Repair shops and small-batch machinists ask us for one floor machine that mills with an upright cutter and with a horizontal arbor, and also drills.
We need a universal knee milling machine with a digital position readout, worked by hand with power feed, at a middle price.

1. Volume is 200 a year. We are a machine-tool works. This volume will not pay for dies, and we have few fitters who can hand-finish slides.
2. It carries work of 100 kg with a base of 600 x 200 mm. Customers' clamps fit 14 mm T-slots, 63 mm apart.
3. Travel is at least 340 mm lengthwise, 180 mm across and 300 mm in height. Drilling stroke is 100 mm against 2,500 N.
4. Under the vertical spindle we need 380 mm clear above the table. Its axis must set anywhere from 300 to 480 mm from the column, and tilt 45 degrees each way.
5. Vertical speeds run from 130 rpm or less to 1,500 or more, with 50 N m at the slowest. Horizontal speeds run from 70 or less to 1,200 or more, with 45 N m at the slowest.
6. Existing tools must fit: Morse 4 with M14 draw thread; 7:24 number 30 with M12 draw thread, on arbors with a 25 mm end journal.
7. Power feed lengthwise covers 30 to 600 mm/min against 1,800 N, with a return at 900 mm/min or faster. Crosswise, 600 mm/min against the same force is enough.
8. The readout shows three axes to 0.01 mm. Hand dials read 0.025 mm or finer, in case it fails.
9. Supply is 400 V three-phase, 16 A. An emergency stop or power cut halts every motion, and nothing restarts by itself. Opening a hand-opened drive cover cuts the drives.
10. With everything at full travel it fits a bay 2.2 m square under a 2.4 m ceiling. Dry mass is at most 900 kg, for a one-tonne truck.
11. It holds 20 litres of coolant and keeps chips off the slides.

---

**What pushes on what**

I start with forces. The table must push 1,800 N, so I design for 2,000 N. For drilling I take 3,000 N up the quill. Knee, saddle, table, feed box and work weigh roughly 350 to 400 kg, so the lifting screw carries about 4,000 N.

**Getting an upright cutter 480 mm out, then out of the way**

The cheap way to an upright spindle is an attachment driven from the horizontal nose. Its reach is fixed, so it cannot cover 300 to 480 mm. I give the vertical head its own motor and hang it on a ram that slides 280 mm in a turret on the column. The axis then stands 260 to 540 mm from the column. Half a turn of the turret takes the head away and brings the arbor support, on the ram's other end, to the front.

Four M12 bolts in a ring slot hold the turret. With the ram fully out, drilling thrust acts 833 mm from the column's rear edge and the front bolts stand 204 mm from it: 3,000 × 833 / (2 × 204) = 6.1 kN each, ignoring the weight that helps. An M12 is tightened to several times that. The head tilts on a worm and wheel, 60 degrees each way, and three more M12 bolts lock it.

**Two spindles, two kinds of drive**

The slowest vertical speed needs a ratio near 6. With a 63 mm pulley, one belt stage would need a wheel of 63 × 6.15 = 387 mm on a speed box 262 mm wide. Two stages would fit, but the operator would change belts above shoulder height. I use gears: two sliding pairs, 19:51 or 34:36, then 24:55 or 45:34, behind a two-speed motor of 0.85/1.5 kW. That gives eight speeds from 115 to 1,750 rpm. At 58 N m the last pair carries 58 / 0.055 = 1,050 N. On a 12 mm face at module 2 that is about 130 MPa at the root of the 24-tooth gear, or 195 MPa with half as much again for milling shock. Hardened C45 endures 300 MPa or more there.

The horizontal motor is different. It stands inside the column, 761 mm below its spindle. Gears over that distance would be a string of idlers, so two three-step V-belt stages bridge it and give nine speeds from about 60 to 1,350 rpm. The price is torque. I take the upper belt as good for 490 N on a 224 mm pulley, which is 55 N m, although the 1.1 kW motor could give three times that at the slowest step.

**Slides that few fitters can finish**

Rectangular ways need separate keep plates and side strips, each fitted by hand. A dovetail holds down and sideways with one taper gib, so knee, saddle, table and ram all run on 55 degree dovetails. Each gib tapers 1:75 between two end screws. The column's long ways are ground; scraping is left to the knee, the saddle and the turret's slide.

The knee climbs a Tr32x6 screw through 18:36 bevels, 3 mm per turn of a loose crank. The thread's lead angle is 3.8 degrees, below the friction angle of about 6, so the knee stays where it is left. The screw hangs from the knee into a well in the base, which allows 332 mm of travel.

**Feeding the table**

A bought feed unit would be simplest. At 200 rpm on a 4 mm screw it reaches 800 mm/min: enough crosswise, where I use one, but short of the 900 mm/min return. The table therefore gets a feed box: a 180 W motor, a 20.5:1 worm and three sliding pairs for eight feeds from 24 to 728 mm/min. A separate train, picked up by a dog clutch, returns it at 1,054 mm/min. At the fastest feed the screw gets about 1.27 × 7.4 × 0.6 = 5.6 N m. A Tr24x4 needs about 2 N m per kN, so the push is 2.8 kN.

The feed box turns the screw only through a 2 mm brass pin. Two sections of 3.1 mm² at 6 mm radius, at about 240 MPa, let go at 9 N m, or 4.5 kN. The end stops set that limit, in case the table's limit switch fails. The push meets a saddle stop 18 mm above its two M5 screws, which stand 16 mm apart, and loads each with 1.25 times itself: 5.6 kN, against about 6.8 kN for class 8.8. A 2.5 mm pin would hold to 7 kN, and at 8.7 kN each the screws would shear first. The right hand wheel drives through the pin too, so about 130 N on its handle breaks it. Slit bronze nuts take up backlash with two screws each.

**Making 200 a year without dies**

Base, column, knee, saddle, table, turret, ram, head and gear cases are sand-cast iron, because wooden patterns suit this volume and cores give the hollows. They carry about 1 degree of draft, and 2 to 4 mm of stock on machined faces. Shafts are turned from bar, and seats for bearings are ground. Spur gears are hobbed C45. Where two gears sit 2 or 3 mm apart on a sliding cluster, a hob cannot run out between them, so each is cut separately and pressed together. Spindles are 42CrMo4. Guards, cabinet and covers are laser-cut sheet, folded. I buy motors, bearings, belts, hand wheels, scales, readout, pump, lamp and switchgear.

**Putting it together**

The base is levelled and takes pump and column. The knee goes down the ways with its screw and pedestal already in it. Saddle, table, screws and feed box follow, then the wired cabinet, readout, horizontal spindle and turret. The column's cables are laid while the belt motor's window is still open. Then come belt motor, belts and ram. The vertical head is built on the bench and hung last, before its wiring and the coolant parts.

**Check against the brief**

1. Volume: met, with no dies. Labour: not shown. Knee, saddle and turret are still scraped, and the hours for 200 a year must be set against the few fitters. Cost: not costed; parts and work must be priced against a middle price before release.
2. Work: met. The 800 x 240 mm table has 670 mm between its troughs and three 14 mm slots at 63 mm. I rate it for 120 kg.
3. Travel: met, at 380, 210 and 332 mm. The quill moves 120 mm. At 3,000 N on a 16 mm pinion radius the hand pushes about 240 N at the lever knob, return spring included.
4. Vertical spindle: height and reach met, with 434 mm clear and 260 to 540 mm. The head swivels 60 degrees each way, but about 15 degrees toward the breather's side already brings the gear oil up to it, and at 45 degrees oil also runs through the open upper bearings. Tilted work is missed until these are sealed or the oil is lowered.
5. Speeds: met, at 115 to 1,750 rpm and about 60 to 1,350 rpm. Vertical torque: met, with 58 N m; the motor's 11.4 N m × 6.15 is 70 before losses. Horizontal torque: not shown. The 45 N m asked for needs 45 / 0.112 = 402 N from one section A belt round a 63 mm pulley, which must be checked against the belt maker's rating before release. The horizontal belt slips near 100 N m.
6. Tool fits: met, with a Morse 4 socket and M14 drawbar, and a 7:24 socket of 31.75 mm with an M12 drawbar. The arbor support's 38 mm bore takes a bush for the 25 mm journal.
7. Feed: met by calculation, at 24 to 728 mm/min with 2.8 kN at the fastest feed, and 1,054 mm/min return. Crosswise, 800 mm/min and 2,200 N.
8. Reading: met. The scales resolve 0.005 mm and the dials are divided to 0.02 mm. Without a fixed line the table and cross dials could not be read, so one is cut in the table's left end bracket and one in the face of the cross feed unit, each right beside its dial.
9. Electrics: 8.3 A with all running, met. Stopping is missed. A control relay drops every motor contactor and picks up only with the knee's selectors at zero, but the cross feed unit is fed straight from its fuse. It runs on after an emergency stop and restarts after a power cut if its lever is left in. Its supply must go through a contactor that the relay drops and only a start button closes, because the relay picks up by itself if the selectors already stand at zero. The table's limit switch does not latch either: wound back off it, the feed starts again unless its selector is at zero. It must drop a relay that picks up again only with that selector at zero. The cabinet's rails have no more than 35 mm free in one place and a contactor takes 45, so room must be made for both. The belt door's switch drops the same contactors, but not that unit, and the plug over the vertical drawbar lifts off by hand with no switch, so the cover rule is missed too. That plug must become a cap with a safety switch in series with the door's. Neither spindle has a brake; run-down is to be tested.
10. Space: met. It sweeps about 1.9 m each way and stands 2.12 m high, or 2.2 m with the drawbar pulled out. Mass: I aimed at 700 kg, but the pieces add up to about 800. That is within the limit, to be weighed.
11. Coolant: 25 litres, met. Wipers, a pleated cover and a chip plate guard the slides; sealing is to be tested.

Other weak spots remain. The head's conduits bend to a 28 mm radius as the ram swings, against a usual 33, and the ram must be swung back the way it came. Every change of spindle swings it and one conduit carries 400 V, so both need wider loops, of 33 mm or more and still clear of the arbor support as it swings past, and the turret a stop against turning on round. Hose slack is to be tested. The knee's loose crank still has to be added to the bought parts; its arm must pass outside the cross feed's lever, which stands about 50 mm farther out than the crank's shaft. The cutter guard has its arm, holder and interlock, but no shield yet. A clear shield must be added there, and a second guard for the arbor's cutter, since the first swings away with the head.

**Feeds that restart and cutters left bare**

The model below has none of these changes yet. The cross feed's contactor, the limit switch's relay, the drawbar cap's switch, both cutter guards and the conduits with their stop hold up release. So does the oil in the tilted head, as the brief asks for tilted work.

design.py (build123d, millimetres) builds the pieces and their assembly, and ends with product, the parts list, where each made piece names the folder of its shop programs. Its other words: bodies: what moves as one, the first standing still; joins: how the copies of a body hold; joints: a tree, each at 0 in the pose drawn; stops: copies that meet at the end of a range; couples: gears, screws, belts and cables; followers: pushed along until they touch; springs: their two ends; cables: drawn only; order: each copy with the way it comes from, and how far; show: about six seconds of the product at work; carries: the load of its use; yearly: how many are made in a year; spec: the ratings, loads, sizes and flows of such a product; drives: what moves each axis; tools: tool points with their payload; harnesses: wires and cables with their ends, holds and runs, cut to length; fills: oil, gas, sand, potting or vacuum in a vessel, not drawn. Part 1 of 11:

FILE: design.py
"""Universal knee milling machine with a geared vertical head, a horizontal spindle and a readout.

x = 0 is the middle of the column, y = 0 its way face, z = 0 the floor. Each module has a frame of its own
(KNEE, SADDLE, TABLE, FEED, TURRET, RAM, HEAD, SPEED, CABINET, ARM); its casting is built about that origin.
"""

from functools import cache
from math import acos, atan, atan2, copysign, cos, degrees, hypot, pi, radians, sin, sqrt, tan

from build123d import *


X, Y, Z = Vector(1, 0, 0), Vector(0, 1, 0), Vector(0, 0, 1)
ADD, CUT, KEEP = Mode.ADD, Mode.SUBTRACT, Mode.INTERSECT

# ---- Sizes: fits, ways and standard parts
RUN, SLIP, TIGHT = 0.05, 0.02, 0.04  # on the shaft's diameter: running, located, pressed
SEAT, PIN_GRIP = 0.01, 0.02  # interference of bearing rings, seals, dowels and oilers; of a pin or stud that overhangs
SMALL_GRIP = 0.03  # of a pressed shank up to 6 across (s6)
SHAFT_GRIP, BORE_GRIP, BUSH_GRIP = 0.015, 0.02, 0.06  # of the heavily loaded bearings on their shafts (m5) and in their bores (N7); of bronze bushes
EASE = 0.6  # radius in the corners of hardened gears, and lead-in of their bores
FLOAT = 0.4  # end room of a floating bearing, whose outer ring slides in its lid or cover
DRAFT, STOCK, SKIN, CORNER = 1.05, 4, 2, 6  # castings: degrees, machining stock on large and small ones, inside radius
OILER, OIL_WAY, OIL_GROOVE = 6, 5.5, (4, 1)
FLANK = 1 / tan(radians(55))  # dovetails of 55 degrees
LAND, WAY_LIP, WAY_RUN_OUT = 3, 0.2, 30  # the blunt edge of a dovetail, that of a hollow one as a share of its height, and how far its cutter runs past the ends
GIB_THICK, GIB_TAPER, GIB_INSET, GIB_SEAT = 12, 1 / 75, 8, 4.5
GIB_HEAD, GIB_SCREW_L, GIB_SCREW_OFF, GIB_RECESS, GIB_SLOT = (18, 6), 30, 8, 19, (2, 2.5)  # the screws whose heads hold a gib's ends
CLAMP_LENGTH, CLAMP_SWING, CLAMP_PITCH = 48, 60, 1.5
PRESSURE_ANGLE, BACKLASH = 20, 0.1  # backlash of a pair, in modules
CLEAR = {3: 3.4, 4: 4.5, 5: 5.5, 6: 6.6, 8: 9, 10: 11, 12: 13.5, 16: 17.5}
COARSE = {3: 0.5, 4: 0.7, 5: 0.8, 6: 1, 8: 1.25, 10: 1.5, 12: 1.75, 14: 2, 16: 2}
CAP_HEADS = {4: (7, 3), 5: (8.5, 4), 6: (10, 5), 8: (13, 6), 10: (16, 8)}  # ISO 4762: head, key
PAN_HEADS = {3: (5.6, 2.4), 4: (8, 3.1), 5: (9.5, 3.7), 6: (12, 4.6), 8: (16, 6)}  # ISO 7045: head, height
HEXAGONS = {6: (10, 4, 5.2), 8: (13, 5.3, 6.8), 10: (16, 6.4, 8.4), 12: (18, 7.5, 10.8), 16: (24, 10, 14.8)}  # flats, bolt head, nut
NYLON_NUTS = {10: (15, 11.4), 12: (16.9, 14.4)}  # ISO 7040: collar, height
WASHERS = {8: (8.4, 16, 1.6), 10: (10.5, 20, 2), 12: (13, 24, 2.5), 16: (17, 30, 3)}  # ISO 7089
TOOTHED = {6: (6.4, 11, 0.7)}  # DIN 6797 A
KEYS = {11: (4, 4, 2.5), 12: (4, 4, 2.5), 17: (5, 5, 3), 20: (6, 6, 3.5), 24: (8, 7, 4), 25: (8, 7, 4), 28: (8, 7, 4), 35: (10, 8, 5), 40: (12, 6, 4)}  # DIN 6885 by shaft, the last of low form: width, height, depth
CIRCLIPS = {8: (7.6, 0.8), 12: (11.5, 1), 17: (16.2, 1), 20: (19, 1.2), 25: (23.9, 1.2), 40: (37.5, 1.75)}  # DIN 471 by shaft: groove, thickness
BORE_CLIPS = {47: (49.5, 1.75)}  # DIN 472 by bore: groove, thickness
BEARINGS = {6000: (10, 26, 8), 6003: (17, 35, 10), 6007: (35, 62, 14), 6008: (40, 68, 15), 6009: (45, 75, 16), 6203: (17, 40, 12), 6204: (20, 47, 14), 6205: (25, 52, 15),
            6206: (30, 62, 16), 7003: (17, 35, 10), 7009: (45, 75, 16), 7208: (40, 80, 18), 7210: (50, 90, 20), 51205: (25, 47, 15), 61803: (17, 26, 5)}
# IEC flange motors, the 63 as B5 and the others as B14: flange, bolt circle, thread, spigot, its height, shaft, its length, over the fins, length, axis to terminal lid
MOTORS = {63: (140, 115, 8, 95, 3, 11, 23, 122, 190, 104), 90: (140, 115, 8, 95, 3, 24, 50, 174, 283, 134), 100: (160, 130, 8, 110, 3.5, 28, 60, 196, 326, 159)}
SPARK_CORNERS = {63: 0.6, 100: 1.5}  # radius in the blind keyways that take their shafts
B5_FLANGE = (9, 84, 18)  # its thickness; diameter and length of the neck behind it
BUTTON_HOLE = 22.3
GASKET, PIPE_THREADS = 0.5, {13.16: 1.337, 20.96: 1.814}  # jointing paper; G1/4 and G1/2
TICK, DEGREE_TICK, TICK_LENGTHS = 0.15, 0.45, (7, 4)  # depth of the engraved vee lines, on dials and on castings

# ---- Sizes: base and column
WALL = 10
BASE_W, BASE_L, BASE_H, TRAY_Z, RIM, BASE_SOLE, BASE_FOOT = 540, 880, 145, 135, 16, 6, (190, 330)
PUMP_HOLE, STRAINER_HOLE, LIFT_WELL, CORE_WINDOW = 104, 88, 54, (110, 70, 260)
ANCHORS = (234, 380)
PUMP_AT, PUMP_CIRCLE, PUMP_OUTLET = (-176, -90, TRAY_Z), 146, (4, -47)
STRAINER_AT, STRAINER_D, STRAINER_CIRCLE, STRAINER_T = (186, -96, TRAY_Z), 114, 102, 1.52
BASKET, BASKET_RIM, TANK_LID = (84, 70), (94, 1), (8, 2)  # the chip basket under the return; lap and recess of the lid under the column
LIFT_Y, PAD_W, PAD_Z = -190, 156, 163
COLUMN_Z, COLUMN_TOP, COLUMN_FRONT, COLUMN_BACK = 137, 1252, 35, 295
COLUMN_HALF, COLUMN_WAIST, COLUMN_NECK, COLUMN_BEND = 180, (165, 1000), 131, 760
POCKET_YS, POCKET_W, POCKET_ZS, POCKET_X, COLUMN_BOLT_X = (106, 220), 96, (178, 268), 128, 156
WAY_ROOT, WAY_HIGH, WAY_FOOT, WAY_GAP = 123, 33, 290, 55
COLUMN_SKIN, CABLE_HOLE, MOTOR_WINDOW = 293, 40, (100, -120, 154)  # the back as cast
TURRET_Y, TURRET_SPIGOT, TURRET_SOCKET, TURRET_CIRCLE = 165, 150, 42, 216
SLOT_THROAT, SLOT_WIDE, SLOT_LIP, SLOT_DEEP = 14, 24, 15, 24  # T-slot 14
TURRET_ENTRY, TILT_ENTRY = 28, (22, 66)  # the bolts enter the ring slots through their floors: a cored hole; a pocket's width and length

# ---- Sizes: horizontal spindle and its belts
ARBOR_Z, NOSE_Y, NOSE_D, NOSE_CAP, NOSE_CIRCLE = 1175, -40, 69.83, 137, 116
TAPER_30, TAPER_30_LENGTH, DRIVE_KEY = 31.75, 48.4, 15.9  # 7:24 number 30
FRONT_BEARING_Y, REAR_BEARING_Y, SPINDLE_END_Y = 4, 262, 362
GREASE_SEALS, GREASE_SEAL_YS = ((45, 80, 10), (45, 72, 8)), (40, 248)  # they shut each bearing's fill of grease in toward the column
ARBOR_SEATS = [(90, FRONT_BEARING_Y + 20), (GREASE_SEALS[0][1] - SEAT, GREASE_SEAL_YS[0]), (68, GREASE_SEAL_YS[1]), (GREASE_SEALS[1][1] - SEAT, REAR_BEARING_Y), (80 - BORE_GRIP, COLUMN_BACK)]
SPINDLE_BORE, DRAWBAR, DRAWBAR_L, DRAWBAR_THREAD, DRAWBAR_HEAD = 13.5, 12.7, 350, 34, (22, 16, 30)
DRAWBAR_TOP, DRAWBAR_SOCKET = (-4, 13), [(12, 16), (10.2, 19)]  # the head is screwed on, M12: the thread bears the pull, and a cross pin the torque
IDLER_Z, MOTOR_Z, MOTOR_PAD_Y, MOTOR_PAD, PLATE_T = 794, 414, 331, (-128, 162), 7.94
IDLER_TRAVEL, MOTOR_TRAVEL = (-15, 18), (-30, 18)  # the other steps need up to 9 and 20 downward; the rest takes up stretch, or slackens the belts
GROOVE_Y, GROOVE_PITCH, SMALL_STEP = 316, 17, 118  # belt section A
JACK_X, JACK_Z, JACK_GAP, JACK_L, JACK_BLOCK, JACK_LUG = 62, 620, 55, 100, (46, 20, 32), (26, 26)  # the M10 screws that move both belt plates up and down
MOTOR_STEPS, IDLER_STEPS, SPINDLE_STEPS = (113, 85, 63), (63, 136, 214, 230, 258, 280), (224, 151, 73)  # pitch diameters
IDLER_BEARING_YS = (330, 392)
GUARD_HALF = [(166, 262), (166, 960), (120, 1294)]  # the turret swings over it
GUARD_T, GUARD_DEEP, GUARD_HINGE_ZS, GUARD_LOCK = 1.21, 128, (360, 880), (-128, 622)
GUARD_WINDOW = [(128, 281), (128, 582), (90, 600), (90, COLUMN_TOP - 8), (54, COLUMN_TOP - 8), (54, COLUMN_TOP + 21)]  # its neck clears the turret's flange
POST_FLATS = (13, 15.875, 10, 26)  # on the locks' posts: across, the bar, from and to
DOOR_SWITCH_Z, DOOR_KEY_LEAN, DOOR_KEY_T, DOOR_KEY_W, DOOR_KEY_ZS = 60, 17, 3, 13, (24, 44)  # the interlock leans along the door's arc; its key's tip, and its mouth

# ---- Sizes: knee, saddle and table
KNEE_Z, KNEE_FRONT, KNEE_HALF, KNEE_WAIST, KNEE_FLANK = 692, -535, 141, 114, 172
KNEE_NOSE, KNEE_DEEP, KNEE_HEEL, KNEE_STOP_Z = -142, -342, -100, -320
KNEE_PADS = ((-470, -100), (-505, -420))  # y of the pads for the cross scale and the button box
KNEE_RANGE, CROSS_RANGE, TABLE_TRAVEL = (-55, 277), (-50, 160), 380
CROSS_ROOT, CROSS_HIGH = 82, 22
LIFT_D, LIFT_PITCH, LIFT_COLLAR, PEDESTAL_H, LIFT_NUT = 32, 6, -163, 297, (50, 12)  # Tr32x6
LIFT_END = PAD_Z + PEDESTAL_H - LIFT_NUT[0] - KNEE_RANGE[1] - KNEE_Z
BEVEL_M, BEVEL_TEETH, BEVEL_FACE, BRIDGE_ZS = 2.5, (18, 36), 15, (-140, -104)
CRANK_Z, CRANK_ANGLE, CRANK_INNER, CRANK_BOSS, CRANK_TIP = -64, 25, 64, 372, 484
CRANK_SHOULDER, CRANK_PIN, CRANK_SQUARE, CRANK_DIAL, CRANK_KNURL, DIVISION = 48, 56, (14, 26), 74, (70, 21.5), 0.02
CRANK_FLANGE, INDEX_PLATE, INDEX_RIVET = (78, 14), (60, 12, 0.91), (2, 5, 22)  # the plate's arc, width and thickness; its rivets' diameter, length and angle
SADDLE_Y, SADDLE_HALF, SADDLE_FOOT, SADDLE_STEP, SADDLE_H = -340, 205, 141, 35, 104
OIL_RISER, KNEE_GROOVE_L = (132, 108), 270  # each riser feeds a cross way below it and a table way above it
TABLE_X, TABLE_L, TABLE_W, TABLE_H, TABLE_ROOT, TABLE_HIGH = -95, 800, 240, 72, 60, 28
TABLE_SOLE = 32  # above its screw
TABLE_TOP = TABLE_SOLE + TABLE_H
TABLE_RANGE = (-TABLE_TRAVEL / 2 - TABLE_X, TABLE_TRAVEL / 2 - TABLE_X)
SLOT_PITCH, TROUGH_XS, DOG_Z, DOG_SLOT = 63, (335, 385), 54, (8, 14, 5, 12)
TROUGH_RIM, TROUGH_DEEP, GUTTER, GUTTER_Y, TABLE_EDGE, SCREW_GATE = 14, 28, 8, 98, 1.5, (24, 22)
STOP_XS, SWITCH_X, TABLE_CLAMP_X = (143, 175), 164, 114
SCREW_D, SCREW_PITCH, JOURNAL, CROSS_THREAD, TABLE_THREAD = 24, 4, 17, (-455, -160), (-170, 290)  # Tr24x4
COUPLING, SHEAR_PIN = (12, -40, -16), (2, 18, -28)  # the table screw's spigot in the feed box's shaft, from the table's end; their brass pin shears at 9 N m, or 4.5 kN of feed, before the stops' screws do
NUT_SEAT, NUT_HALF, NUT_OIL, TABLE_NUT_X, CROSS_NUT_Y, CHANNEL = 23, 25, 18, 60, 60, 36
NUT_END, NUT_SLIT = 35, (2, 16)  # two screws draw each nut's slit end in, to take up backlash; the slit's width, and where it stops
NUT_SLOT = (SADDLE_Y + CROSS_NUT_Y + CROSS_RANGE[0] - NUT_HALF, SADDLE_Y + CROSS_NUT_Y + CROSS_RANGE[1] + NUT_END)  # its ends stop the saddle; it stays covered over the whole travel
NUT_SLOT_HALF, WIPER_T, CHIP_PLATE, PLEATS = 50, 4, (88, 56, 0.91), (64, 14, 21)  # its covers: half width, length and thickness; half width, height and count
WHEEL_D, WHEEL_HUB, WHEEL_FACE, HANDLE_R, DIAL_D, DIAL_L, SLEEVE_L = 160, 30, 45, 68, 56, 23.5, 30
WHEEL_BUSH, WHEEL_FLANGE, WHEEL_DOG, WHEEL_PUSH = 28, (40, 8), (8, 3), 4  # each wheel is free on its keyed bush until it is pushed in against the spring inside it
CROSS_BRACKET_L, FEED_NECK_L, END_BRACKET_L, END_LOBE_T = 37, 44, 25, 18
DIAL_TICKS = (DIAL_D, -DIAL_L, round(SCREW_PITCH / DIVISION))
CRANK_TICKS = (CRANK_DIAL, 0, round(LIFT_PITCH * BEVEL_TEETH[0] / BEVEL_TEETH[1] / DIVISION))
CROSS_WHEEL, LEFT_WHEEL, RIGHT_WHEEL = CROSS_BRACKET_L + FEED_NECK_L + SLEEVE_L, TABLE_L / 2 + END_BRACKET_L + SLEEVE_L, 645
CROSS_TURN, TABLE_TURN = -48, -100  # where the wheels' handles stand
KNEE_BOX_AT, KNEE_BOX_SIZE, PANEL_T = (156, -518, -182), (84, 172, 110), 1.9
SELECTOR_STEP = 45
SELECTOR_TURNS = (0, -SELECTOR_STEP)
CROSS_SCALE, TABLE_SCALE, KNEE_SCALE, COVER_T = 220, 420, 370, 1.21  # measuring lengths
COVER_ROOF, CROSS_COVER, COVER_CAP_T = 23, ((-190, 235), 38, -17), 10  # the cross scale's cover: its ends, depth and skirt; a cap shuts its front end
READER_ARM_X, READER_ARM_T = -164, 2.66
STOP_ROD, STOP_ROD_D, CROSS_SWITCH_Y, SWITCH_PRESS = (178, -20), 12.7, -80, 2

# ---- Sizes: feed box. Motor, worm, then three sliding pairs: 24 to 728 mm/min; or the rapid train: 1054 mm/min
FEED_XS, FEED_YS, FEED_ZS, FEED_WALL, FEED_COVER, FEED_NOSE = (14, 175), (-122, 60), (-103, 41), 8, 187, 215
FRONT_XS, FRONT_ZS, FRONT_T, WINDOW_XS, WINDOW_ZS = (21, 167), (-97, 39), 8, (40, 146), (-78, 33)
FEED_M, FEED_FACE, FEED_GAP, FEED_SHIFT, FEED_SUM, FEED_DROP = 1.5, 8, 2, 18, 64, 8
FEED_PAIRS = {"input": (32, 46), "range": (17, 47), "output": (25, 32)}  # teeth of each sliding cluster
FEED_WORM, FEED_WORM_X = (1.25, 41, 12, 2, 18), 70  # module, wheel's teeth and width, starts, worm's pitch diameter
WORM_GRIP = 0.03  # on the motor's shaft, against a thrust of 450 N
SELECTORS = {"input": (124, -36, 25), "range": (58, -39, 229), "output": (85, 4, 43)}  # x, z, angle of the lever
FEED_CLUSTER = (12, 20, 25, 34, 25, 6)  # shaft, sleeve, groove's root, collar, groove's place, pin
CLUTCH_XS, CLUTCH_GROOVE, CLUTCH_SHIFT, CLUTCH_KEY_X, CLUTCH_SHAFT = (60, 76), 68, 10, 63, (71.5, -104)
CLUTCH_GEAR_XS, CLUTCH_DOG, CLUTCH_SWING, CLUTCH_CRANK_Z, CLUTCH_ARM_T = (83, 111), (10, 4), 45, 15.5, 6.35
CLUTCH_D, CLUTCH_HUB, CLUTCH_BUSH, CLUTCH_PLACES = 34, 24, (19, 15), 3  # the lever stands at working feed, stop or rapid
CLIP_ROOM = 26  # round the lugs of a DIN 471 17 circlip
RAPID_M, RAPID_BEARING, RAPID_TEETH = 1.25, 58, {"wheel": 44, "sleeve": 16, "cluster": 32, "idler": 20, "pinion": 22}
RAPID_XS, RAPID_HUB, RAPID_PIN_X = (23, 33, 40), 15, 43  # where its two planes of teeth begin and end
STUD_SEAT, STUD_X, STUD_FACE, STUD_BUSH = 12, 12, 18, (8, 10, 8)  # its two studs in the case's end wall
SHIFT_SWING, SHIFT_STOP_R, GROOVE_PLAY, END_PLAY, CRANK_T = 60, 10.5, 0.3, 0.2, 10
SCREW_CLIP_XS, SCREW_SEAL_XS = (RAPID_XS[1] - 1, RAPID_XS[1] + CLUTCH_BUSH[1], 82, 119, 204 - END_PLAY), (7, 202)
STOP_GROOVE, SEAL_GROOVE, CLUTCH_STOP_R, CLUTCH_DETENT_R = 4.5, (-6, -4), 20, 16  # depth in a lever's hub; place on its shaft; radii of the long feed lever's stop pin and detent
# Lever shafts: diameter, how far it reaches in from the wall's face and out into the hub, the cross pin of its crank
SELECTOR_SHAFT, SHIFTER_SHAFT, LEVER_SHAFT = (10, 44, 9, 3), (14, 66, 22, 4), (10, CLUTCH_CRANK_Z + CRANK_T - FEED_ZS[0], 18, 3)
# Levers: bar, length, the shank that is pressed into the hub, the thread at the knob
SELECTOR_ROD, CLUTCH_ROD, SPEED_ROD, QUILL_ROD = (6.35, 40, 6, 0), (9.525, 52, 9, 8), (7.938, 23, 7, 6), (14.287, 180, 13, 10)
PLUNGER, DETENT_R, CRANK_DETENT_R = (8, 16, 4.5, 1.3), 13.5, 18  # ball plunger: thread, length, ball, how far the ball stands out when seated; its radius under a hub and on a crank
DIMPLE = PLUNGER[3] + PLUNGER[2] / 2 * (sqrt(2) - 1)
FEED_RPM = 1350

# ---- Sizes: turret and ram
TURRET_HALF, TURRET_FLANGE, TURRET_NECK, TURRET_H, TURRET_L = 138, 18, 48, 120, 260
TURRET_PILOT, TURRET_SEAT, TURRET_BORE, RAM_GROOVE = 14, 92, 116, (82, 200)  # depth of its spigot, where the nuts' seat begins, core; x and length of the oil grooves
RAM_ROOT, RAM_HIGH, RAM_HALF, RAM_H, RAM_YS, RAM_RANGE = 62, 26, 88, 158, (-365, 490), (-150, 130)
RAM_CORE, RAM_NOSE, RAM_WAY_Y = 100, 80, -287
RACK_M, PINION_TEETH, PINION_W, RAM_PINION_Z = 2, 16, 24, 68  # ram and quill alike
RACK_YS, RACK_BACK, RACK_HALF, RAM_GAPS, QUILL_GAPS = (-166, 178), 18, 10, range(-23, 26), range(-2, 22)
TILT_Z, TILT_D, TILT_SPIGOT, TILT_CIRCLE, TILT_RANGE, ZERO_PIN_X = 1450, 212, 126, 168, 60, -112
TILT_WORM, TILT_WORM_Y, TILT_BOSS, TILT_FLANGE, TILT_PILOT = (2.5, 48, 18, 1, 36), 50, (-76, 106), 22, 30
ZERO_LUG, ZERO_PULL, SUPPORT_T, SUPPORT_SLIT = 36, 14, 52, (3, 115, 125)  # the slit's width and length, and its saw
TURRET_BORES, TILT_BORES, TILT_SOCKET, RAM_WAY_START = [(52, -TURRET_HALF), (38, 40 - TURRET_HALF), (37.5, 58), (20, 100)], [(42, 26), (16, 126)], 66, RAM_YS[0] + 52
WORM_LENGTHS, WORM_NECK, WORM_SOCKET, TILT_SQUARE = {"feed": 26, "tilt": 40, "fine": 30}, 31, 35, (14, 20, -103, -85)

# ---- Sizes: vertical head
HEAD_Y, HEAD_Z, HEAD_HALF, HEAD_YS, HEAD_H = -390, 1327, 67, (-80, 120), 289
QUILL_D, QUILL_L, QUILL_OUT, QUILL_STROKE, SPINDLE_OUT, SPINDLE_L = 90, 266, 63, 120, 17, 505
MORSE_4, MORSE_4_TAPER, MORSE_4_DEPTH = 31.267, 19.254, 107
DRIFT_Z, DRIFT_SLOT, DRIFT_WINDOW, DRIFT_TURN = 114, (32, 12.2), (40, 14), 30  # DIN 228: the slot for a drill's tang and its drift; the quill's windows to it
SPLINE, SPLINE_L = (23, 28, 6, 6), 215  # ISO 14: root, outside, width, count
PINION_Z, FINE_X, FINE_WORM, LEVER_SPLAY = 50, 100, (1.5, 50, 12, 1, 30), 15
PINION_BOSS, FINE_BOSS, QUILL_BOSS, BARREL_TOP = (-79, 130), (-44, 110), 9, 196
PINION_BORES, FINE_BORES = [(25, -24), (37.5, 40), (38, 80), (82, PINION_BOSS[1])], [(12, -20), (34.5, 70), (35, FINE_BOSS[1]), (44, FINE_BOSS[1] + STOCK)]
BARREL_BORES, FINE_FLOOR = [(98 - SEAT, 5 - QUILL_BOSS), (QUILL_D, BARREL_TOP + 14), (70, HEAD_H)], -38
QUILL_THREAD, QUILL_TOP_BEARING, VERTICAL_DRAWBAR, DRAWBAR_BORE = 78, 245, (15.875, 420), 17  # the bore also passes an M16 bar, for DIN 228 shanks
QUILL_SEAL, QUILL_SEAL_Z = (38, 62, 7), 74  # keeps what enters the drift's windows from the nose bearings
DEPTH_Y, DEPTH_SLOT, LUG_H, LUG_SEAT, STOP_NUT_H = -66, (22, 14, 174), 24, 41, 16  # depth stop behind the data plate: its screw; the slot's width and ends
SPIRAL = (30, 0.8, 1.25, 27, 2)  # return spring: strip, pitch, half turns, slots of its hooks; wound up 2.4 turns it gives 2.7 N m, and 4 at full stroke
DEPTH_TICKS, FINE_TICKS = (68, 0, 100), (40, 0, 100)  # 1 and 0.02 mm each
HEAD_BOX_AT, HEAD_BOX_SIZE = (-146, -68, 200), (158, 166, 74)

# ---- Sizes: speed box. Two sliding pairs and two motor speeds: 115 to 1750 rpm
SPEED_HALF, SPEED_YS, SPEED_H, SPEED_FOOT, SPEED_WALL, LID_T, LID_PAD = 131, (-100, 240), 148, 9, 7, 11, 176
SPEED_M, SPEED_FACE, SPEED_GAP, SPEED_SHIFT, SHIFTER_Z = 2, 12, 3, 26, 85
MOTOR_PAIR, SPINDLE_PAIR, FIRST_SUM, SECOND_SUM = (19, 34), (55, 34), 70, 79
MOTOR_CLUSTER, SPINDLE_CLUSTER = (20, 30, 35, 44, 50, 8), (40, 50, 55, 61.5, 33, 8)
SHIFT_PIN_LENGTHS, SHOE_W, SHOE_BACK, SHOE_ZS = (30, 40), 24, 14, (-13, -3, 11)  # the shoe's tongue and back, from the tip of its pin
CORE_PLUG = (10, 4)  # shuts the hole behind each detent
SLEEVE_SPLINE, SLEEVE_KEY, SLEEVE_COLLAR, OIL_LEVEL = (-55, 10), (98, 56), (21, 28), 124  # the oil stands at the highest mesh
INPUT_BORES = [(75 + SLIP, SPEED_H + BEARINGS[6009][2] + FLOAT), (66, LID_PAD - MOTORS[100][4] - 0.5), (MOTORS[100][3], LID_PAD)]  # in the lid; the last for IEC 100 B14
LAY_D, FOOT_JOURNAL, MOTOR_SOCKET = 25, (7.5, 19), LID_PAD - 62
SPINDLE_RPM = 1400

# ---- Sizes: cabinet, readout, lamp and coolant tap
CABINET_AT, CABINET_W, CABINET_H, CABINET_DEEP, CABINET_T, DOOR_GAP, DOOR_DEEP = (260, 623), 400, 634, 152, 1.21, 3, 18
DOOR_SQUEEZE = 1.2  # how far the door presses its seal
CHASSIS_Z, CHASSIS_T, CHASSIS_HALF, CHASSIS_YS, GROMMET = 16, 1.9, 187, (-266, 298), 30
ARM_AT, ARM_PAD, ARM_L, ARM_SECTION = (187, 76, 1123), 155, 404, (25.4, 38.1, 3)
DISPLAY_X, DISPLAY_SIZE, DISPLAY_Z = 321, (284, 50, 182), 32
RACK_XS, RACK_T, RACK_SLOPE, RACK_HOLE, RACK_PITCH = (236, 492), 1.9, 15, 31, 47.5
RACK_STEP, RACK_LEG, RACK_TAB, RACK_ROWS = (36, -29), 110, 14, (28, 70)  # it steps back under the arm, behind the feed motor's whole travel
LAMP_AT, LAMP_PAD, LAMP_POST, LAMP_HEADING, LAMP_REACH = (-205, 150, 1113), 164, 81, 240, 312
TAP_AT, TAP_PAD = (-161, 66, 1182), 149
SIDE_PADS = [(-LAMP_PAD, LAMP_AT[2] - 48, LAMP_AT[2]), (-TAP_PAD, TAP_AT[2] - 14, TAP_AT[2] + 14), (ARM_PAD, ARM_AT[2] - 28, ARM_AT[2] + 28)]  # on the column: x, from and to z

# ---- Sizes: wiring
CONDUIT_BORE, CONDUIT_D = 12, 15.8  # corrugated polyamide conduit
LEAD_D, MAINS_D, SCALE_LEAD_D = 6.3, 8, 5.4
GLAND_D, GLAND_STUB, GLAND_OUT, GLAND_GRIPS = 20, 10, 22, {"conduit": CONDUIT_D, "lead": 7.3}  # thread, inward, outward; the conduit's socket, and the seal round a cable
TIE_MOUNT, TIE_FLOOR, TIE_SEAT = (12, 18, 8), 3, 23  # screw-on saddle: along the cable, across it, high; under its screw; its spot face
TWIN_CLAMP, TWIN_PITCH, TWIN_FOOT, TWIN_SEAT, TWIN_SCREW = (16, 54, 22), 30, (18, 6), 20, 10  # for two conduits: along them, across, high; its foot, spot face and screw's seat
CONTACT_DEEP, CONTACT_ROW, CONTACT_XS = 43, 14, (-10, 0, 10)  # contact blocks: their back, and their terminals in it
STRIP, STRIP_PITCH, ENTRY = (16, 14), 9, 4  # terminal strips in boxes: along the wire, high; how deep a wire's entry is drawn
MOTOR_POLES, MOTOR_LID, MOTOR_ENTRY, BOX_WALL = {63: 4, 90: 4, 100: 7}, 18, 32, 3  # terminals with earth; lid and gland, from the terminal box's top
MOTOR_BOX, MOTOR_BOX_TURNS, LID_LUG = 94, {63: 0, 90: 0, 100: 180}, (13, 6, 16)  # the terminal box of all motors, and how it is turned on each; its lid's lugs: diameter, under the screw's head, tapped in the box
# On the chassis, x forward and y up
RAIL_PLACES = ((2, 214, 316), (2, 90, 316), (2, -222, 316), (-59, -67, 188))  # middle and length
DUCT_W, DUCT_H, DUCT_WALL, DUCT_SLOT, DUCT_PITCH, DUCT_SILL = 25, 60, 1.5, 12, 23, 12
DUCT_XS, DUCT_YS, RISER_XS = (-146, 143), (283, 145, -12, -169), (-172, 173)  # four ducts; a tied bundle joins them at the rear, and one takes the head's wires up the front
# Rail devices: width, from and to y, depth, and the x of the terminals in their lower and upper tier
BREAKER, CONTACTOR = (53.4, (-42.5, 42.5), 73.5, (-17.8, 0, 17.8), ()), (45, (-75, 29), 78.5, (-13, 0, 13), (-11, 0, 11))
CONTROL_RELAY, FUSE = (36, (-26, 26), 58, (-9, 9), ()), (8, (-30, 30), 56, (0,), ())
TIER, TIER_STEP, TERMINAL_PITCH = 0.7, 14, 5  # the lower tier's share of the depth, and how far the upper one stands back
# The terminal row from back to front: a group for each cable, and the net of each of its terminals. The earth terminals are joined by their rail.
TERMINALS = {"door earth": "PE", "mains": "L1 L2 L3 PE", "chassis earth": "PE", "belt motor": "BU BV BW PE", "feed motor": "FU FV FW PE", "readout": "230V N PE",
             "door switch": "STOP1 STOP2", "limit switch": "CTRL FEED PE", "knee box": "24V STOP1 READY CTRL FEED BFWD BREV LEFT RIGHT PE", "frame earth": "PE",
             "head box": "STOP2 READY CTRL RUN FWD REV LOW HIGH PRUN PUMP PE", "feed unit": "110V N PE", "lamp": "24V 0V", "pump": "PU PV PW PE", "spindle motor": "U1 V1 W1 U2 V2 W2 PE"}
TERMINAL_NETS = [(group, net) for group, nets in TERMINALS.items() for net in nets.split()]
TERMINAL_XS = {terminal: TERMINAL_PITCH * (k - (len(TERMINAL_NETS) - 1) / 2) for k, terminal in enumerate(TERMINAL_NETS)}
TERMINAL_ROW = (TERMINAL_PITCH * len(TERMINAL_NETS) + 12, (-24, 24), 47.5, tuple(TERMINAL_XS.values()), ())  # with an end stop at each side
WINDING_TAGS, WINDING_Y, WINDING_Z = {"primary": "0 400", "low": "0 24", "high": "0 110 230"}, 42, 60  # the transformer's terminals
DISPLAY_BAY, DISPLAY_BAY_Y, DISPLAY_SOCKET_Z = (-104, -20, 56), 2, 130  # the plugs' bay in the readout's back, which swings close to the column; it is open below up to the post
DISPLAY_SOCKET_XS = {"X": -82, "Y": -44, "Z": -6, "inlet": 32}


# ---- Places and features
def at(point=(0, 0, 0), way=Z, turn=0):
    """A place whose z points along way, turned about it."""
    way = Vector(way).normalized()
    side = Y if abs(way.X) > 0.99 else X
    return Plane(Vector(point), x_dir=side - way * side.dot(way), z_dir=way).location * Rot(0, 0, turn)


def polar(r, angle):
    return r * cos(radians(angle)), r * sin(radians(angle))


def bearing_of(place, seen_from):
    x, y, _ = (seen_from.inverse() * place).position
    return degrees(atan2(y, x))


def facing(a, b, c):
    """The angle of a triangle that faces its side a."""
    return degrees(acos((b * b + c * c - a * a) / (2 * b * c)))


def ring(place, circle, count, start=0):
    """Places on a bolt circle."""
    return [place * Rot(0, 0, start + 360 * k / count) * Pos(circle / 2, 0, 0) for k in range(count)]


def grid(place, us, vs):
    return [place * Pos(u, v, 0) for v in vs for u in us]


def lifted(places, height):
    return [place * Pos(0, 0, height) for place in places]


def mirrored(half):
    """A whole outline from its right half."""
    return [*half, *((-u, v) for u, v in reversed(half))]


def outline(points, r=0):
    with BuildSketch() as sketch:
        Polygon(*points, align=None)
        if r:
            fillet(sketch.vertices(), r)
    return sketch.sketch


def oblong(us, vs):
    return [(us[0], vs[0]), (us[1], vs[0]), (us[1], vs[1]), (us[0], vs[1])]


def prism(place, points, length, r=0, mode=ADD):
    """An outline, extruded along the place's z."""
    extrude(place * outline(points, r), length, dir=Plane(place).z_dir, mode=mode)


def block(xs, ys, zs, r=0, along="z", mode=ADD):
    """A block between limits (one number: that far each way); the edges along one axis are rounded."""
    xs, ys, zs = (sorted(s) if isinstance(s, tuple) else (-s, s) for s in (xs, ys, zs))
    place, us, vs, ws = {"x": (at(X * xs[0], X), ys, zs, xs), "y": (at(Y * ys[1], -Y), xs, zs, ys), "z": (at(Z * zs[0]), xs, ys, zs)}[along]
    prism(place, oblong(us, vs), ws[1] - ws[0], r, mode)


def slope(height, draft=DRAFT):
    return abs(height) * tan(radians(draft))


def inset(points, by):
    """An outline moved inward."""
    corners = [Vector(p) for p in points]
    ways = [(b - a).normalized() for a, b in zip(corners, corners[1:] + corners[:1])]
    by *= 1 if sum(a.cross(b).Z for a, b in zip(corners, corners[1:] + corners[:1])) > 0 else -1
    return [tuple(c + Z.cross(u + v) * (by / (1 + u.dot(v))))[:2] for c, u, v in zip(corners, ways[-1:] + ways[:-1], ways)]


def drafted(place, points, height, r=0, edge=0, draft=DRAFT, mode=ADD):
    """An outline that narrows as it rises (or sinks) from the place; edge rounds its far end."""
    with BuildPart(mode=Mode.PRIVATE) as lump:
        loft([outline(points, r), Pos(0, 0, height) * outline(inset(points, slope(height, draft)), r)], ruled=True)
        if edge:
            fillet(lump.edges().group_by(Axis.Z)[-1 if height > 0 else 0], edge)
    add(place * lump.part, mode=mode)


def cell(place, points, height, draft=0, r=CORNER, mode=ADD):
    """A room of a core, with all its edges rounded."""
    with BuildPart(mode=Mode.PRIVATE) as room:
        loft([outline(points), Pos(0, 0, height) * outline(inset(points, slope(height, draft)))], ruled=True)
        fillet(room.edges(), r)
    add(place * room.part, mode=mode)


def bosses(places, d, height, mode=ADD, draft=3):
    """Round pads with draft, this wide at their top."""
    with BuildPart(mode=Mode.PRIVATE) as boss:
        turned([(0, 0), (d / 2 + slope(height, draft), 0), (d / 2, height), (0, height)])
    with Locations(*places):
        add(boss.part, mode=mode)


def lying(place, d, z0, z1):
    """A disc that is parted through its axis, square to the place's x: its faces fall away to both sides."""
    with BuildPart(mode=Mode.PRIVATE) as disc:
        rod(Z * (z0 - d), Z, d, z1 - z0 + 2 * d)
        rise, r = slope(d / 2), d / 2 + 0.1
        prism(at(Y * d, -Y), [(0, z0 - rise), (r, z0), (r, z1), (0, z1 + rise), (-r, z1), (-r, z0)], 2 * d, mode=KEEP)
    add(place * disc.part)


def parted(place, points, heights, r=0, edge=0):
    """An outline on the parting, drafted to both sides."""
    for height in heights:
        drafted(place, points, height, r, edge)


def about(u, v, half_u, half_v):
    return oblong((u - half_u, u + half_u), (v - half_v, v + half_v))


def rod(point, way, d, length, mode=ADD):
    with Locations(at(point, way) * Pos(0, 0, length / 2)):
        Cylinder(d / 2, length, mode=mode)


def holes(places, *steps, mode=CUT):
    """At each place, diameters to their depths along -z; a negative depth is a counterbore above it."""
    for d, depth in steps:
        with Locations(*lifted(places, -depth / 2)):
            Cylinder(d / 2, abs(depth), mode=mode)


def hole_table(*rows):
    """A casting's holes as one feature; each row is as for holes."""
    add([place * Solid.make_cylinder(d / 2, abs(depth)) for places, *steps in rows for d, depth in steps for place in lifted(places, -max(depth, 0))], mode=CUT)


def slot(place, length, width, depth):
    """A round-ended slot along the place's x, cut along its -z."""
    with BuildSketch() as sketch:
        SlotOverall(length, width)
    extrude(place * sketch.sketch, depth, dir=-Plane(place).z_dir, mode=CUT)


def turned(profile, place=Location(), mode=ADD):
    """An outline of (radius, z), revolved about the place's z."""
    revolve(place * (Plane.XZ * outline(profile)), Axis(place.position, Plane(place).z_dir), mode=mode)


def stepped(start, *steps, bore=0, lead=0.5, place=Location(), mode=ADD):
    """Diameters, each up to its z, with a chamfer at both ends."""
    ends = [start, *(z for _, z in steps)]
    points = list(dict.fromkeys(p for (d, z), low in zip(steps, ends) for p in ((d / 2, low), (d / 2, z))))
    if lead:
        (r0, z0), (r1, z1) = points[0], points[-1]
        points = [(r0 - lead, z0), (r0, z0 + lead), *points[1:-1], (r1, z1 - lead), (r1 - lead, z1)]
    turned([(bore / 2, start), *points, (bore / 2, ends[-1])], place, mode)


def bored(start, *steps, place=Location()):
    stepped(start, *steps, lead=0, place=place, mode=CUT)


def foot_radius(d, z, way=1):
    """Rounds the corner in which a hub of this diameter leaves a face."""
    with BuildSketch() as corner:
        Polygon(*oblong((d / 2 - EASE, d / 2 + EASE), (z - EASE, z + EASE)), align=None)
        with Locations((d / 2 + EASE, z + way * EASE)):
            Circle(EASE, mode=CUT)
    revolve(Plane.XZ * corner.sketch, Axis.Z)


def lead_in(d, z, way=1):
    """Chamfers the mouth of a bore that runs this way."""
    turned([(0, z), (d / 2 + EASE, z), (d / 2, z + way * EASE), (0, z + way * EASE)], mode=CUT)


def shift_groove(root, z, pin):
    """The groove in which a pin of this diameter shifts a gear."""
    revolve(Plane.XZ * outline(oblong((root / 2, root), (z - pin / 2 - GROOVE_PLAY, z + pin / 2 + GROOVE_PLAY)), EASE), Axis.Z, mode=CUT)


def square_end(flats, d, z0, z1):
    with Locations(*ring(Pos(0, 0, (z0 + z1) / 2), flats + d, 4)):
        Box(d, d, z1 - z0, mode=CUT)


def cross_hole(d, z, across, turn=0):
    rod((*polar(-across / 2, turn), z), (*polar(1, turn), 0), d, across, CUT)


def cross_pin(z, length):
    return at((-length / 2, 0, z), X)


def key_at(d, z):
    """Where a key lies in a shaft of this diameter."""
    return at((d / 2 - KEYS[d][2], 0, z), X, 90)


def key_seat(d, z, length):
    slot(key_at(d, z) * Pos(0, 0, KEYS[d][1]), length, KEYS[d][0], KEYS[d][1])


def keyway_outline(d, play=0, r=0):
    width, height, depth = KEYS[d]
    return oblong((0, d / 2 + height - depth + max(0.3, r)), (-(width + play) / 2, (width + play) / 2))


def keyed_bore(d, z0, z1, turn=0, play=0, bore=None, r=0):
    rod(Z * z0, Z, bore or d, z1 - z0, CUT)
    prism(at(Z * z0, Z, turn), keyway_outline(d, play, r), z1 - z0, r, CUT)


def clip_grooves(d, *zs):
    groove, thick = CIRCLIPS[d]
    for z in zs:
        turned(oblong((groove / 2, d / 2 + 0.01), (z - 0.05, z + thick + 0.05)), mode=CUT)


def tick_lines(d, z, count, way=1, arc=360, place=Location()):
    """The lines of a dial, from its edge at z: where each begins, and its length. Each fifth is longer."""
    lengths = [TICK_LENGTHS[k % 5 > 0] for k in range(count + (arc < 360))]
    return [(place * Rot(0, 0, arc * k / count) * Pos(d / 2, 0, z + min(0, way * length)), length) for k, length in enumerate(lengths)]


def tick_outline(deep):
    return [(-deep, 0), (deep, -2 * deep), (deep, 2 * deep)]


def ticks(*sizes, deep=TICK, **more):
    vee = outline(tick_outline(deep)).face()
    add([place * Solid.extrude(vee, Z * length) for place, length in tick_lines(*sizes, **more)], mode=CUT, clean=False)


def oil_holes(places, depth, d=OIL_WAY):
    hole_table((places, (OILER - SEAT, 8), (d, depth)))


def folded(place, path, width, t):
    """A strip bent along the path of its middle, with an inside radius of one thickness; the width lies along the place's z."""
    points = [Vector(p) for p in path]
    ways = [(b - a).normalized() for a, b in zip(points, points[1:])]
    mitres = [Z.cross(u + v) * (t / 2 / (1 + u.dot(v))) for u, v in zip(ways[:1] + ways, ways + ways[-1:])]
    with BuildSketch() as sketch:
        Polygon(*[p - m for p, m in zip(points, mitres)], *[p + m for p, m in zip(points, mitres)][::-1], align=None)
        for corner, mitre, u, v in zip(points[1:], mitres[1:], ways, ways[1:]):
            for side in (-1, 1):
                fillet(sketch.vertices().sort_by_distance(corner + mitre * side)[0], t if side * u.cross(v).Z > 0 else 2 * t)
    extrude(place * sketch.sketch, width, dir=Plane(place).z_dir)


def pan(points, depth, t):
    """A folded pan: a floor of this outline (anticlockwise, outside sizes) on z = 0, with a flange up from each edge; the flanges meet corner to corner, where they are welded."""
    inner = [Vector(p) for p in inset(points, 2 * t)]
    ways = [(b - a).normalized() for a, b in zip(inner, inner[1:] + inner[:1])]
    prism(Location(), [(p.X, p.Y) for p in inner], t)
    with BuildSketch() as flange:
        with BuildLine():
            RadiusArc((0, 0), (2 * t, 2 * t), -2 * t)
            Polyline((2 * t, 2 * t), (2 * t, depth), (t, depth), (t, 2 * t))
            RadiusArc((t, 2 * t), (0, t), t)
            Line((0, t), (0, 0))
        make_face()
    ears = [t * tan(radians(u.get_angle(v) / 2)) - 0.1 if u.get_angle(v) > 45 else -0.2 for u, v in zip(ways[-1:] + ways[:-1], ways)]
    for a, b, way, start, end in zip(inner, inner[1:] + inner[:1], ways, ears, ears[1:] + ears[:1]):
        extrude(Plane(a + way * 0.2, x_dir=way.cross(Z), z_dir=-way) * flange.sketch, (b - a).length - 0.4, dir=way)
        prism(Plane(a - way * start, x_dir=way.cross(Z), z_dir=-way).location, oblong((t, 2 * t), (2 * t + 0.5, depth)), -(b - a).length - start - end)


# A way is (place, half width at the root, height, length, the clamps' heights and places): z along it from the gib's thick end, y from the root, the gib at +x.
def dovetail(root, high):
    wide = root + (high - LAND) * FLANK
    return mirrored([(root, 0), (wide, high - LAND), (wide, high)])


def beside_dovetail(root, high, side, under=0):
    """What is milled away at one side of a dovetail."""
    wide = dovetail(root, high)[1][0]
    return [(side * u, v) for u, v in dict.fromkeys([(root, -under), (root, 0), (wide, high - LAND), (wide, high + 10), (root + 110, high + 10), (root + 110, -under)])]


def gib_at(way):
    return way[0] * Pos(way[1], 0, 0)


def gib_screws(way):
    y, length = way[2] / 2 + 1, way[3]
    return [gib_at(way) * at((y * FLANK + GIB_THICK - z * GIB_TAPER + GIB_SCREW_OFF, y, z), out) for z, out in ((GIB_INSET, -Z), (length - GIB_INSET, Z))]


def clamps(way, turn=0):
    """The clamp screws' tips, slackened."""
    return [gib_at(way) * at((y * FLANK + GIB_SEAT + CLAMP_PITCH * CLAMP_SWING / 360, y, z), X, turn) for y, z in way[4]]


def way_section(way, z, relief=1):
    """The hollow dovetail, with blunt lips and a relief groove in each corner."""
    root, high, gib = way[1], way[2], GIB_THICK - z * GIB_TAPER
    lip, foot, end = WAY_LIP * high, high - LAND, (high + 1) * FLANK
    half = [(lip * FLANK, 0), (lip * FLANK, lip), (foot * FLANK, foot), (end, foot), (end, high + relief)]
    return [*((root + gib + u, v) for u, v in half), *((-root - u, v) for u, v in half[::-1])]


def way_room(way, relief=1):
    """Cuts the hollow dovetail, tapered on the gib's side, with the holes for its screws."""
    loft([way[0] * Pos(0, 0, z) * outline(way_section(way, z, relief)) for z in (-WAY_RUN_OUT, way[3] + WAY_RUN_OUT)], ruled=True, mode=CUT)
    hole_table(
        (lifted(gib_screws(way), -8), (GIB_RECESS, -GIB_INSET - 8 - STOCK), (8, GIB_SCREW_L - 2)),
        (lifted(clamps(way), -GIB_SEAT), (10, -CLAMP_LENGTH - GIB_SEAT)),
    )


@cache
def make_gib_screw():
    with BuildPart() as screw:
        stepped(-GIB_SCREW_L, (8, -2), (6, 0), GIB_HEAD)
        slot(Pos(0, 0, GIB_HEAD[1]), GIB_HEAD[0] + 6, *GIB_SLOT)
    return screw.part


def wedge_gib(way):
    _, _, high, length, seats = way
    with BuildPart() as gib:
        loft([Pos(0, 0, z) * outline([(y * FLANK + x, y) for x, y in oblong((0.04, GIB_THICK - z * GIB_TAPER), (0.3, high - 0.2))]) for z in (GIB_INSET, length - GIB_INSET)], ruled=True)
        for y, z in seats:
            slot(at((y * FLANK + GIB_SEAT + 15, y, z), X, 90), 24, 8, 15)
    return gib.part


# ---- Teeth
def flank(m, teeth, thin=BACKLASH / 2, over=0):
    """Foot, middle and tip of an involute: radius, and half the tooth's angle there."""
    r = m * teeth / 2
    base = r * cos(radians(PRESSURE_ANGLE))
    involute = lambda radius: tan(acos(base / radius)) - acos(base / radius)
    foot, tip = max(base, r - m), r + m + over
    return [(s, degrees((pi / 2 - thin) / teeth + involute(r) - involute(s))) for s in (foot, (foot + tip) / 2, tip)]


def tooth_arcs(m, teeth, thin=BACKLASH / 2, k=0):
    """Flank, tip, flank and root of a tooth; the first stands on +x."""
    side, pitch = flank(m, teeth, thin), 360 / teeth
    arcs = [[(r, -a) for r, a in side], [(side[2][0], s * side[2][1]) for s in (-1, 0, 1)], side[::-1], [side[0], (m * (teeth / 2 - 1.25), pitch / 2), (side[0][0], pitch - side[0][1])]]
    return [Edge.make_three_point_arc(*(polar(r, a + k * pitch) for r, a in arc)) for arc in arcs]


@cache
def gear_outline(m, teeth, thin):
    return Face(Wire([arc for k in range(teeth) for arc in tooth_arcs(m, teeth, thin, k)]))


def spur_blank(m, teeth, z0, z1):
    rod(Z * z0, Z, m * (teeth + 2), z1 - z0)


def spur_teeth(gear, m, teeth, z0, z1):
    """One tooth, patterned round the blank in place of its plain rim. Its ends are chamfered, so that it slides into mesh."""
    arcs, pattern = tooth_arcs(m, teeth), [Rot(0, 0, 360 * k / teeth) for k in range(teeth)]
    with BuildPart(mode=Mode.PRIVATE) as sector:
        extrude(Pos(0, 0, z0) * Face(Wire([*arcs, Edge.make_line(arcs[-1] @ 1, X), Edge.make_line(X, arcs[0] @ 0)])), z1 - z0, dir=Z)
        stepped(z0 - 0.1, (m * (teeth + 2) + 0.2, z1 + 0.1), lead=m / 2 + 0.2, place=Rot(0, 0, 180), mode=KEEP)
    tooth = Shell(sector.faces().filter_by(GeomType.PLANE, reverse=True))
    rim = gear.faces().filter_by(lambda face: any(abs(v.X - m * (teeth / 2 + 1)) < 0.001 and z0 - 0.001 < v.Z < z1 + 0.001 for v in face.vertices()))
    faces = [*(gear.faces() - rim), *(face for place in pattern for face in (place * tooth).faces())]
    for side, z in zip(rim.filter_by(Axis.Z).sort_by(Axis.Z), (z0, z1)):
        ends = Wire([edge for edge in tooth.edges() if abs((edge @ 0.5).Z - z) < 0.001])
        faces.append(Face(Wire([edge for place in pattern for edge in (place * ends).edges()]), side.inner_wires()))
    add(Solid(Shell(faces)), mode=Mode.REPLACE, clean=False)


def spur(*rim):
    with BuildPart(mode=Mode.PRIVATE) as gear:
        spur_blank(*rim)
        spur_teeth(gear, *rim)
    add(gear.part)


def meshed(teeth, turn, mate, bearing):
    """The angle at which a gear of mate teeth stands, when it lies at this bearing from one that is turned so."""
    return (bearing + 180 + 180 / mate - (turn - bearing) * teeth / mate) % (360 / mate)


def worm_teeth(m, teeth, width, starts, worm):
    """The right-hand helical rim of a worm wheel, about z = 0."""
    twist = degrees(width / 2 * (m * starts / worm) / (m * teeth / 2))
    loft([at(Z * (s * width / 2), Z, s * twist) * gear_outline(m, teeth, BACKLASH) for s in (-1, 1)], ruled=True)


def half_gap(m, h):
    """Half the gap of a rack or a worm, this far above the pitch line."""
    return m * (pi / 4 + BACKLASH / 4) + h * tan(radians(PRESSURE_ANGLE))

def worm_thread(m, d, length, starts=1):
    """Cuts a right-hand worm of pitch diameter d about z = 0, where a groove lies on +x."""
    lead = pi * m * starts
    section = Plane.XZ * outline([(d / 2 + h, s * half_gap(m, h)) for h, s in ((-1.25 * m, -1), (1.2 * m, -1), (1.2 * m, 1), (-1.25 * m, 1))])
    groove = Solid.sweep(section.face(), Wire([Edge.make_helix(lead, lead, d / 2)]), is_frenet=True)
    count = int(length / 2 / (pi * m)) + 2
    for k in range(-count - starts + 1, count):
        add(Pos(0, 0, k * pi * m) * groove, mode=CUT, clean=False)


def rack_gaps(place, m, gaps, width):
    """Tooth gaps along the place's x, with the pitch line on it and the teeth pointing to +y."""
    gap = outline(mirrored([(half_gap(m, h), h) for h in (-1.25 * m, 1.2 * m)])).face()
    extrude([place * Pos(k * pi * m, 0, -width / 2) * gap for k in gaps], width, dir=Plane(place).z_dir, mode=CUT)


def bevel(m, teeth, mate, face, web, hub, back):
    """A straight bevel gear under its apex at the origin: web and back are the depths of its two faces."""
    cone, reach = atan(teeth / mate), m * hypot(teeth, mate) / 2
    spot = lambda h, f=1: (f * (reach * sin(cone) + h * cos(cone)), f * (h * sin(cone) - reach * cos(cone)))
    toe, virtual = 1 - face / reach, teeth / cos(cone)
    heel = spot(-3 * m)
    turned([(0, -web), (spot(-2 * m, toe)[0], -web), spot(-2 * m, toe), spot(m, toe), spot(m), heel, (hub / 2, heel[1] - 1), (hub / 2, -back), (0, -back)])
    side = [(r, 180 / virtual - a) for r, a in flank(m, virtual, BACKLASH, 0.3 * m)]

    def gap(f):
        def point(r, angle):
            u, v = polar(r, angle)
            x, z = spot(u - m * virtual / 2, f)
            return x, v * f, z
        left, right = ([point(r, s * a) for r, a in side] for s in (-1, 1))
        return Wire([Edge.make_three_point_arc(*left[::-1]), Edge.make_three_point_arc(left[0], point(m * (virtual / 2 - 1.25), 0), right[0]),
                     Edge.make_three_point_arc(*right), Edge.make_line(right[2], left[2])])

    cutter = Solid.make_loft([gap(toe - 0.03), gap(1.03)], ruled=True)
    add([Rot(0, 0, 360 * (k + 0.5) / teeth) * cutter for k in range(teeth)], mode=CUT)


# ---- Standard parts
def hexagon(flats, z0, z1, mode=ADD):
    prism(Pos(0, 0, z0), [polar(flats / sqrt(3), 60 * k) for k in range(6)], z1 - z0, mode=mode)


@cache
def make_cap_screw(d, length):
    with BuildPart() as screw:
        stepped(-length, (d, 0), (CAP_HEADS[d][0], d))
        hexagon(CAP_HEADS[d][1], 0.45 * d, d, CUT)
    return screw.part


@cache
def make_pan_screw(d, length):
    head, high = PAN_HEADS[d]
    with BuildPart() as screw:
        turned([(0, -length), (0.4 * d, -length), (d / 2, 0.1 * d - length), (d / 2, 0), (head / 2, 0), (head / 2, 0.45 * high), (0.3 * head, high), (0, high)])
        block(0.45 * d, 0.1 * d, (high / 2, high), mode=CUT)
        block(0.1 * d, 0.45 * d, (high / 2, high), mode=CUT)
    return screw.part


@cache
def make_bolt(d, length):
    with BuildPart() as bolt:
        stepped(-length, (d, 1))
        hexagon(HEXAGONS[d][0], 0, HEXAGONS[d][1])
    return bolt.part


@cache
def make_set_screw(d, length):
    with BuildPart() as screw:
        stepped(-length, (d, 0))
        hexagon(d / 2, -d / 2, 0, CUT)
    return screw.part


@cache
def make_nut(d):
    with BuildPart() as nut:
        hexagon(HEXAGONS[d][0], 0, HEXAGONS[d][2])
        Hole(d / 2)
    return nut.part


def make_nylon_nut(d):
    with BuildPart() as nut:
        hexagon(HEXAGONS[d][0], 0, HEXAGONS[d][2])
        stepped(1, NYLON_NUTS[d], lead=1)
        Hole(d / 2)
    return nut.part


@cache
def make_dome_nut():
    with BuildPart() as nut:  # DIN 1587 M12
        rod(Z * 9.6, Z, 17, 14.4)
        fillet(nut.edges().sort_by(Axis.Z)[-1], 8)
        hexagon(18, 0, 9.6)
        bored(0, (12, 14.4))
    return nut.part


@cache
def make_ring(bore, d, high):
    with BuildPart() as part:
        stepped(0, (d, high), bore=bore, lead=0)
    return part.part


@cache
def make_toothed_washer(d):
    bore, outside, thick = TOOTHED[d]
    with BuildPart() as washer:
        stepped(0, (outside, thick), bore=bore, lead=0)
        with Locations(*ring(Location(), outside, 12)):
            Box(0.2 * outside, 0.08 * outside, 2 * thick, mode=CUT)
    return washer.part


@cache
def make_hose_clip(bore, d):
    with BuildPart() as clip:  # the band with the end of the hose in it, and the worm in its housing
        stepped(0, (d, 9), bore=bore, lead=0)
        block(6, (d / 2 - 1, d / 2 + 6), (0, 9), 3, "x")
        rod((6, d / 2 + 2.5, 4.5), X, 7, 6)
    return clip.part


def make_washer(d):
    return make_ring(*WASHERS[d])


@cache
def make_dowel(d, length):
    with BuildPart() as pin:
        stepped(0, (d, length), lead=0.1 * d)
    return pin.part


@cache
def make_spring_pin(d, length):
    with BuildPart() as pin:  # ISO 8752
        stepped(0, (d, length), bore=0.6 * d, lead=0.1 * d)
        block(0.06 * d, (-d, 0), (0, length), mode=CUT)
    return pin.part


@cache
def make_plunger_body():
    d, length, ball, _ = PLUNGER
    with BuildPart() as body:  # its nose lies on z = 0
        stepped(-length, (d, 0))
        bored(-0.6 * length, (ball + 0.1, -0.25), (ball - 0.08, 0))
        block(d, 0.6, (-length, 1.5 - length), mode=CUT)
    return body.part


@cache
def make_plunger_ball():
    with BuildPart() as ball:
        with Locations((0, 0, PLUNGER[3] - PLUNGER[2] / 2)):
            Sphere(PLUNGER[2] / 2)
    return ball.part


def make_shoulder_screw():
    with BuildPart() as screw:  # ISO 7379 8 x 10
        stepped(-19.5, (6, -10), (8 - RUN, 0), (13, 5.5))
        hexagon(4, 2.2, 5.5, CUT)
    return screw.part


@cache
def make_key(d, length):
    with BuildPart() as key:
        with BuildSketch():
            SlotOverall(length, KEYS[d][0])
        extrude(amount=KEYS[d][1])
    return key.part


@cache
def make_circlip(d):
    groove, thick = CIRCLIPS[d]
    with BuildPart() as clip:
        rod(Y * (0.02 * d), Z, 1.06 * d + 2, thick)
        Hole(groove / 2)
        block(0.06 * d, (-d, 0), (0, thick), mode=CUT)
    return clip.part


def make_bore_clip(d):
    groove, thick = BORE_CLIPS[d]
    with BuildPart() as clip:
        stepped(0, (groove, thick), lead=0)
        rod(Y * (-0.02 * d), Z, 0.9 * d, thick, CUT)
        block(0.12 * d, (-d, 0), (0, thick), mode=CUT)
    return clip.part
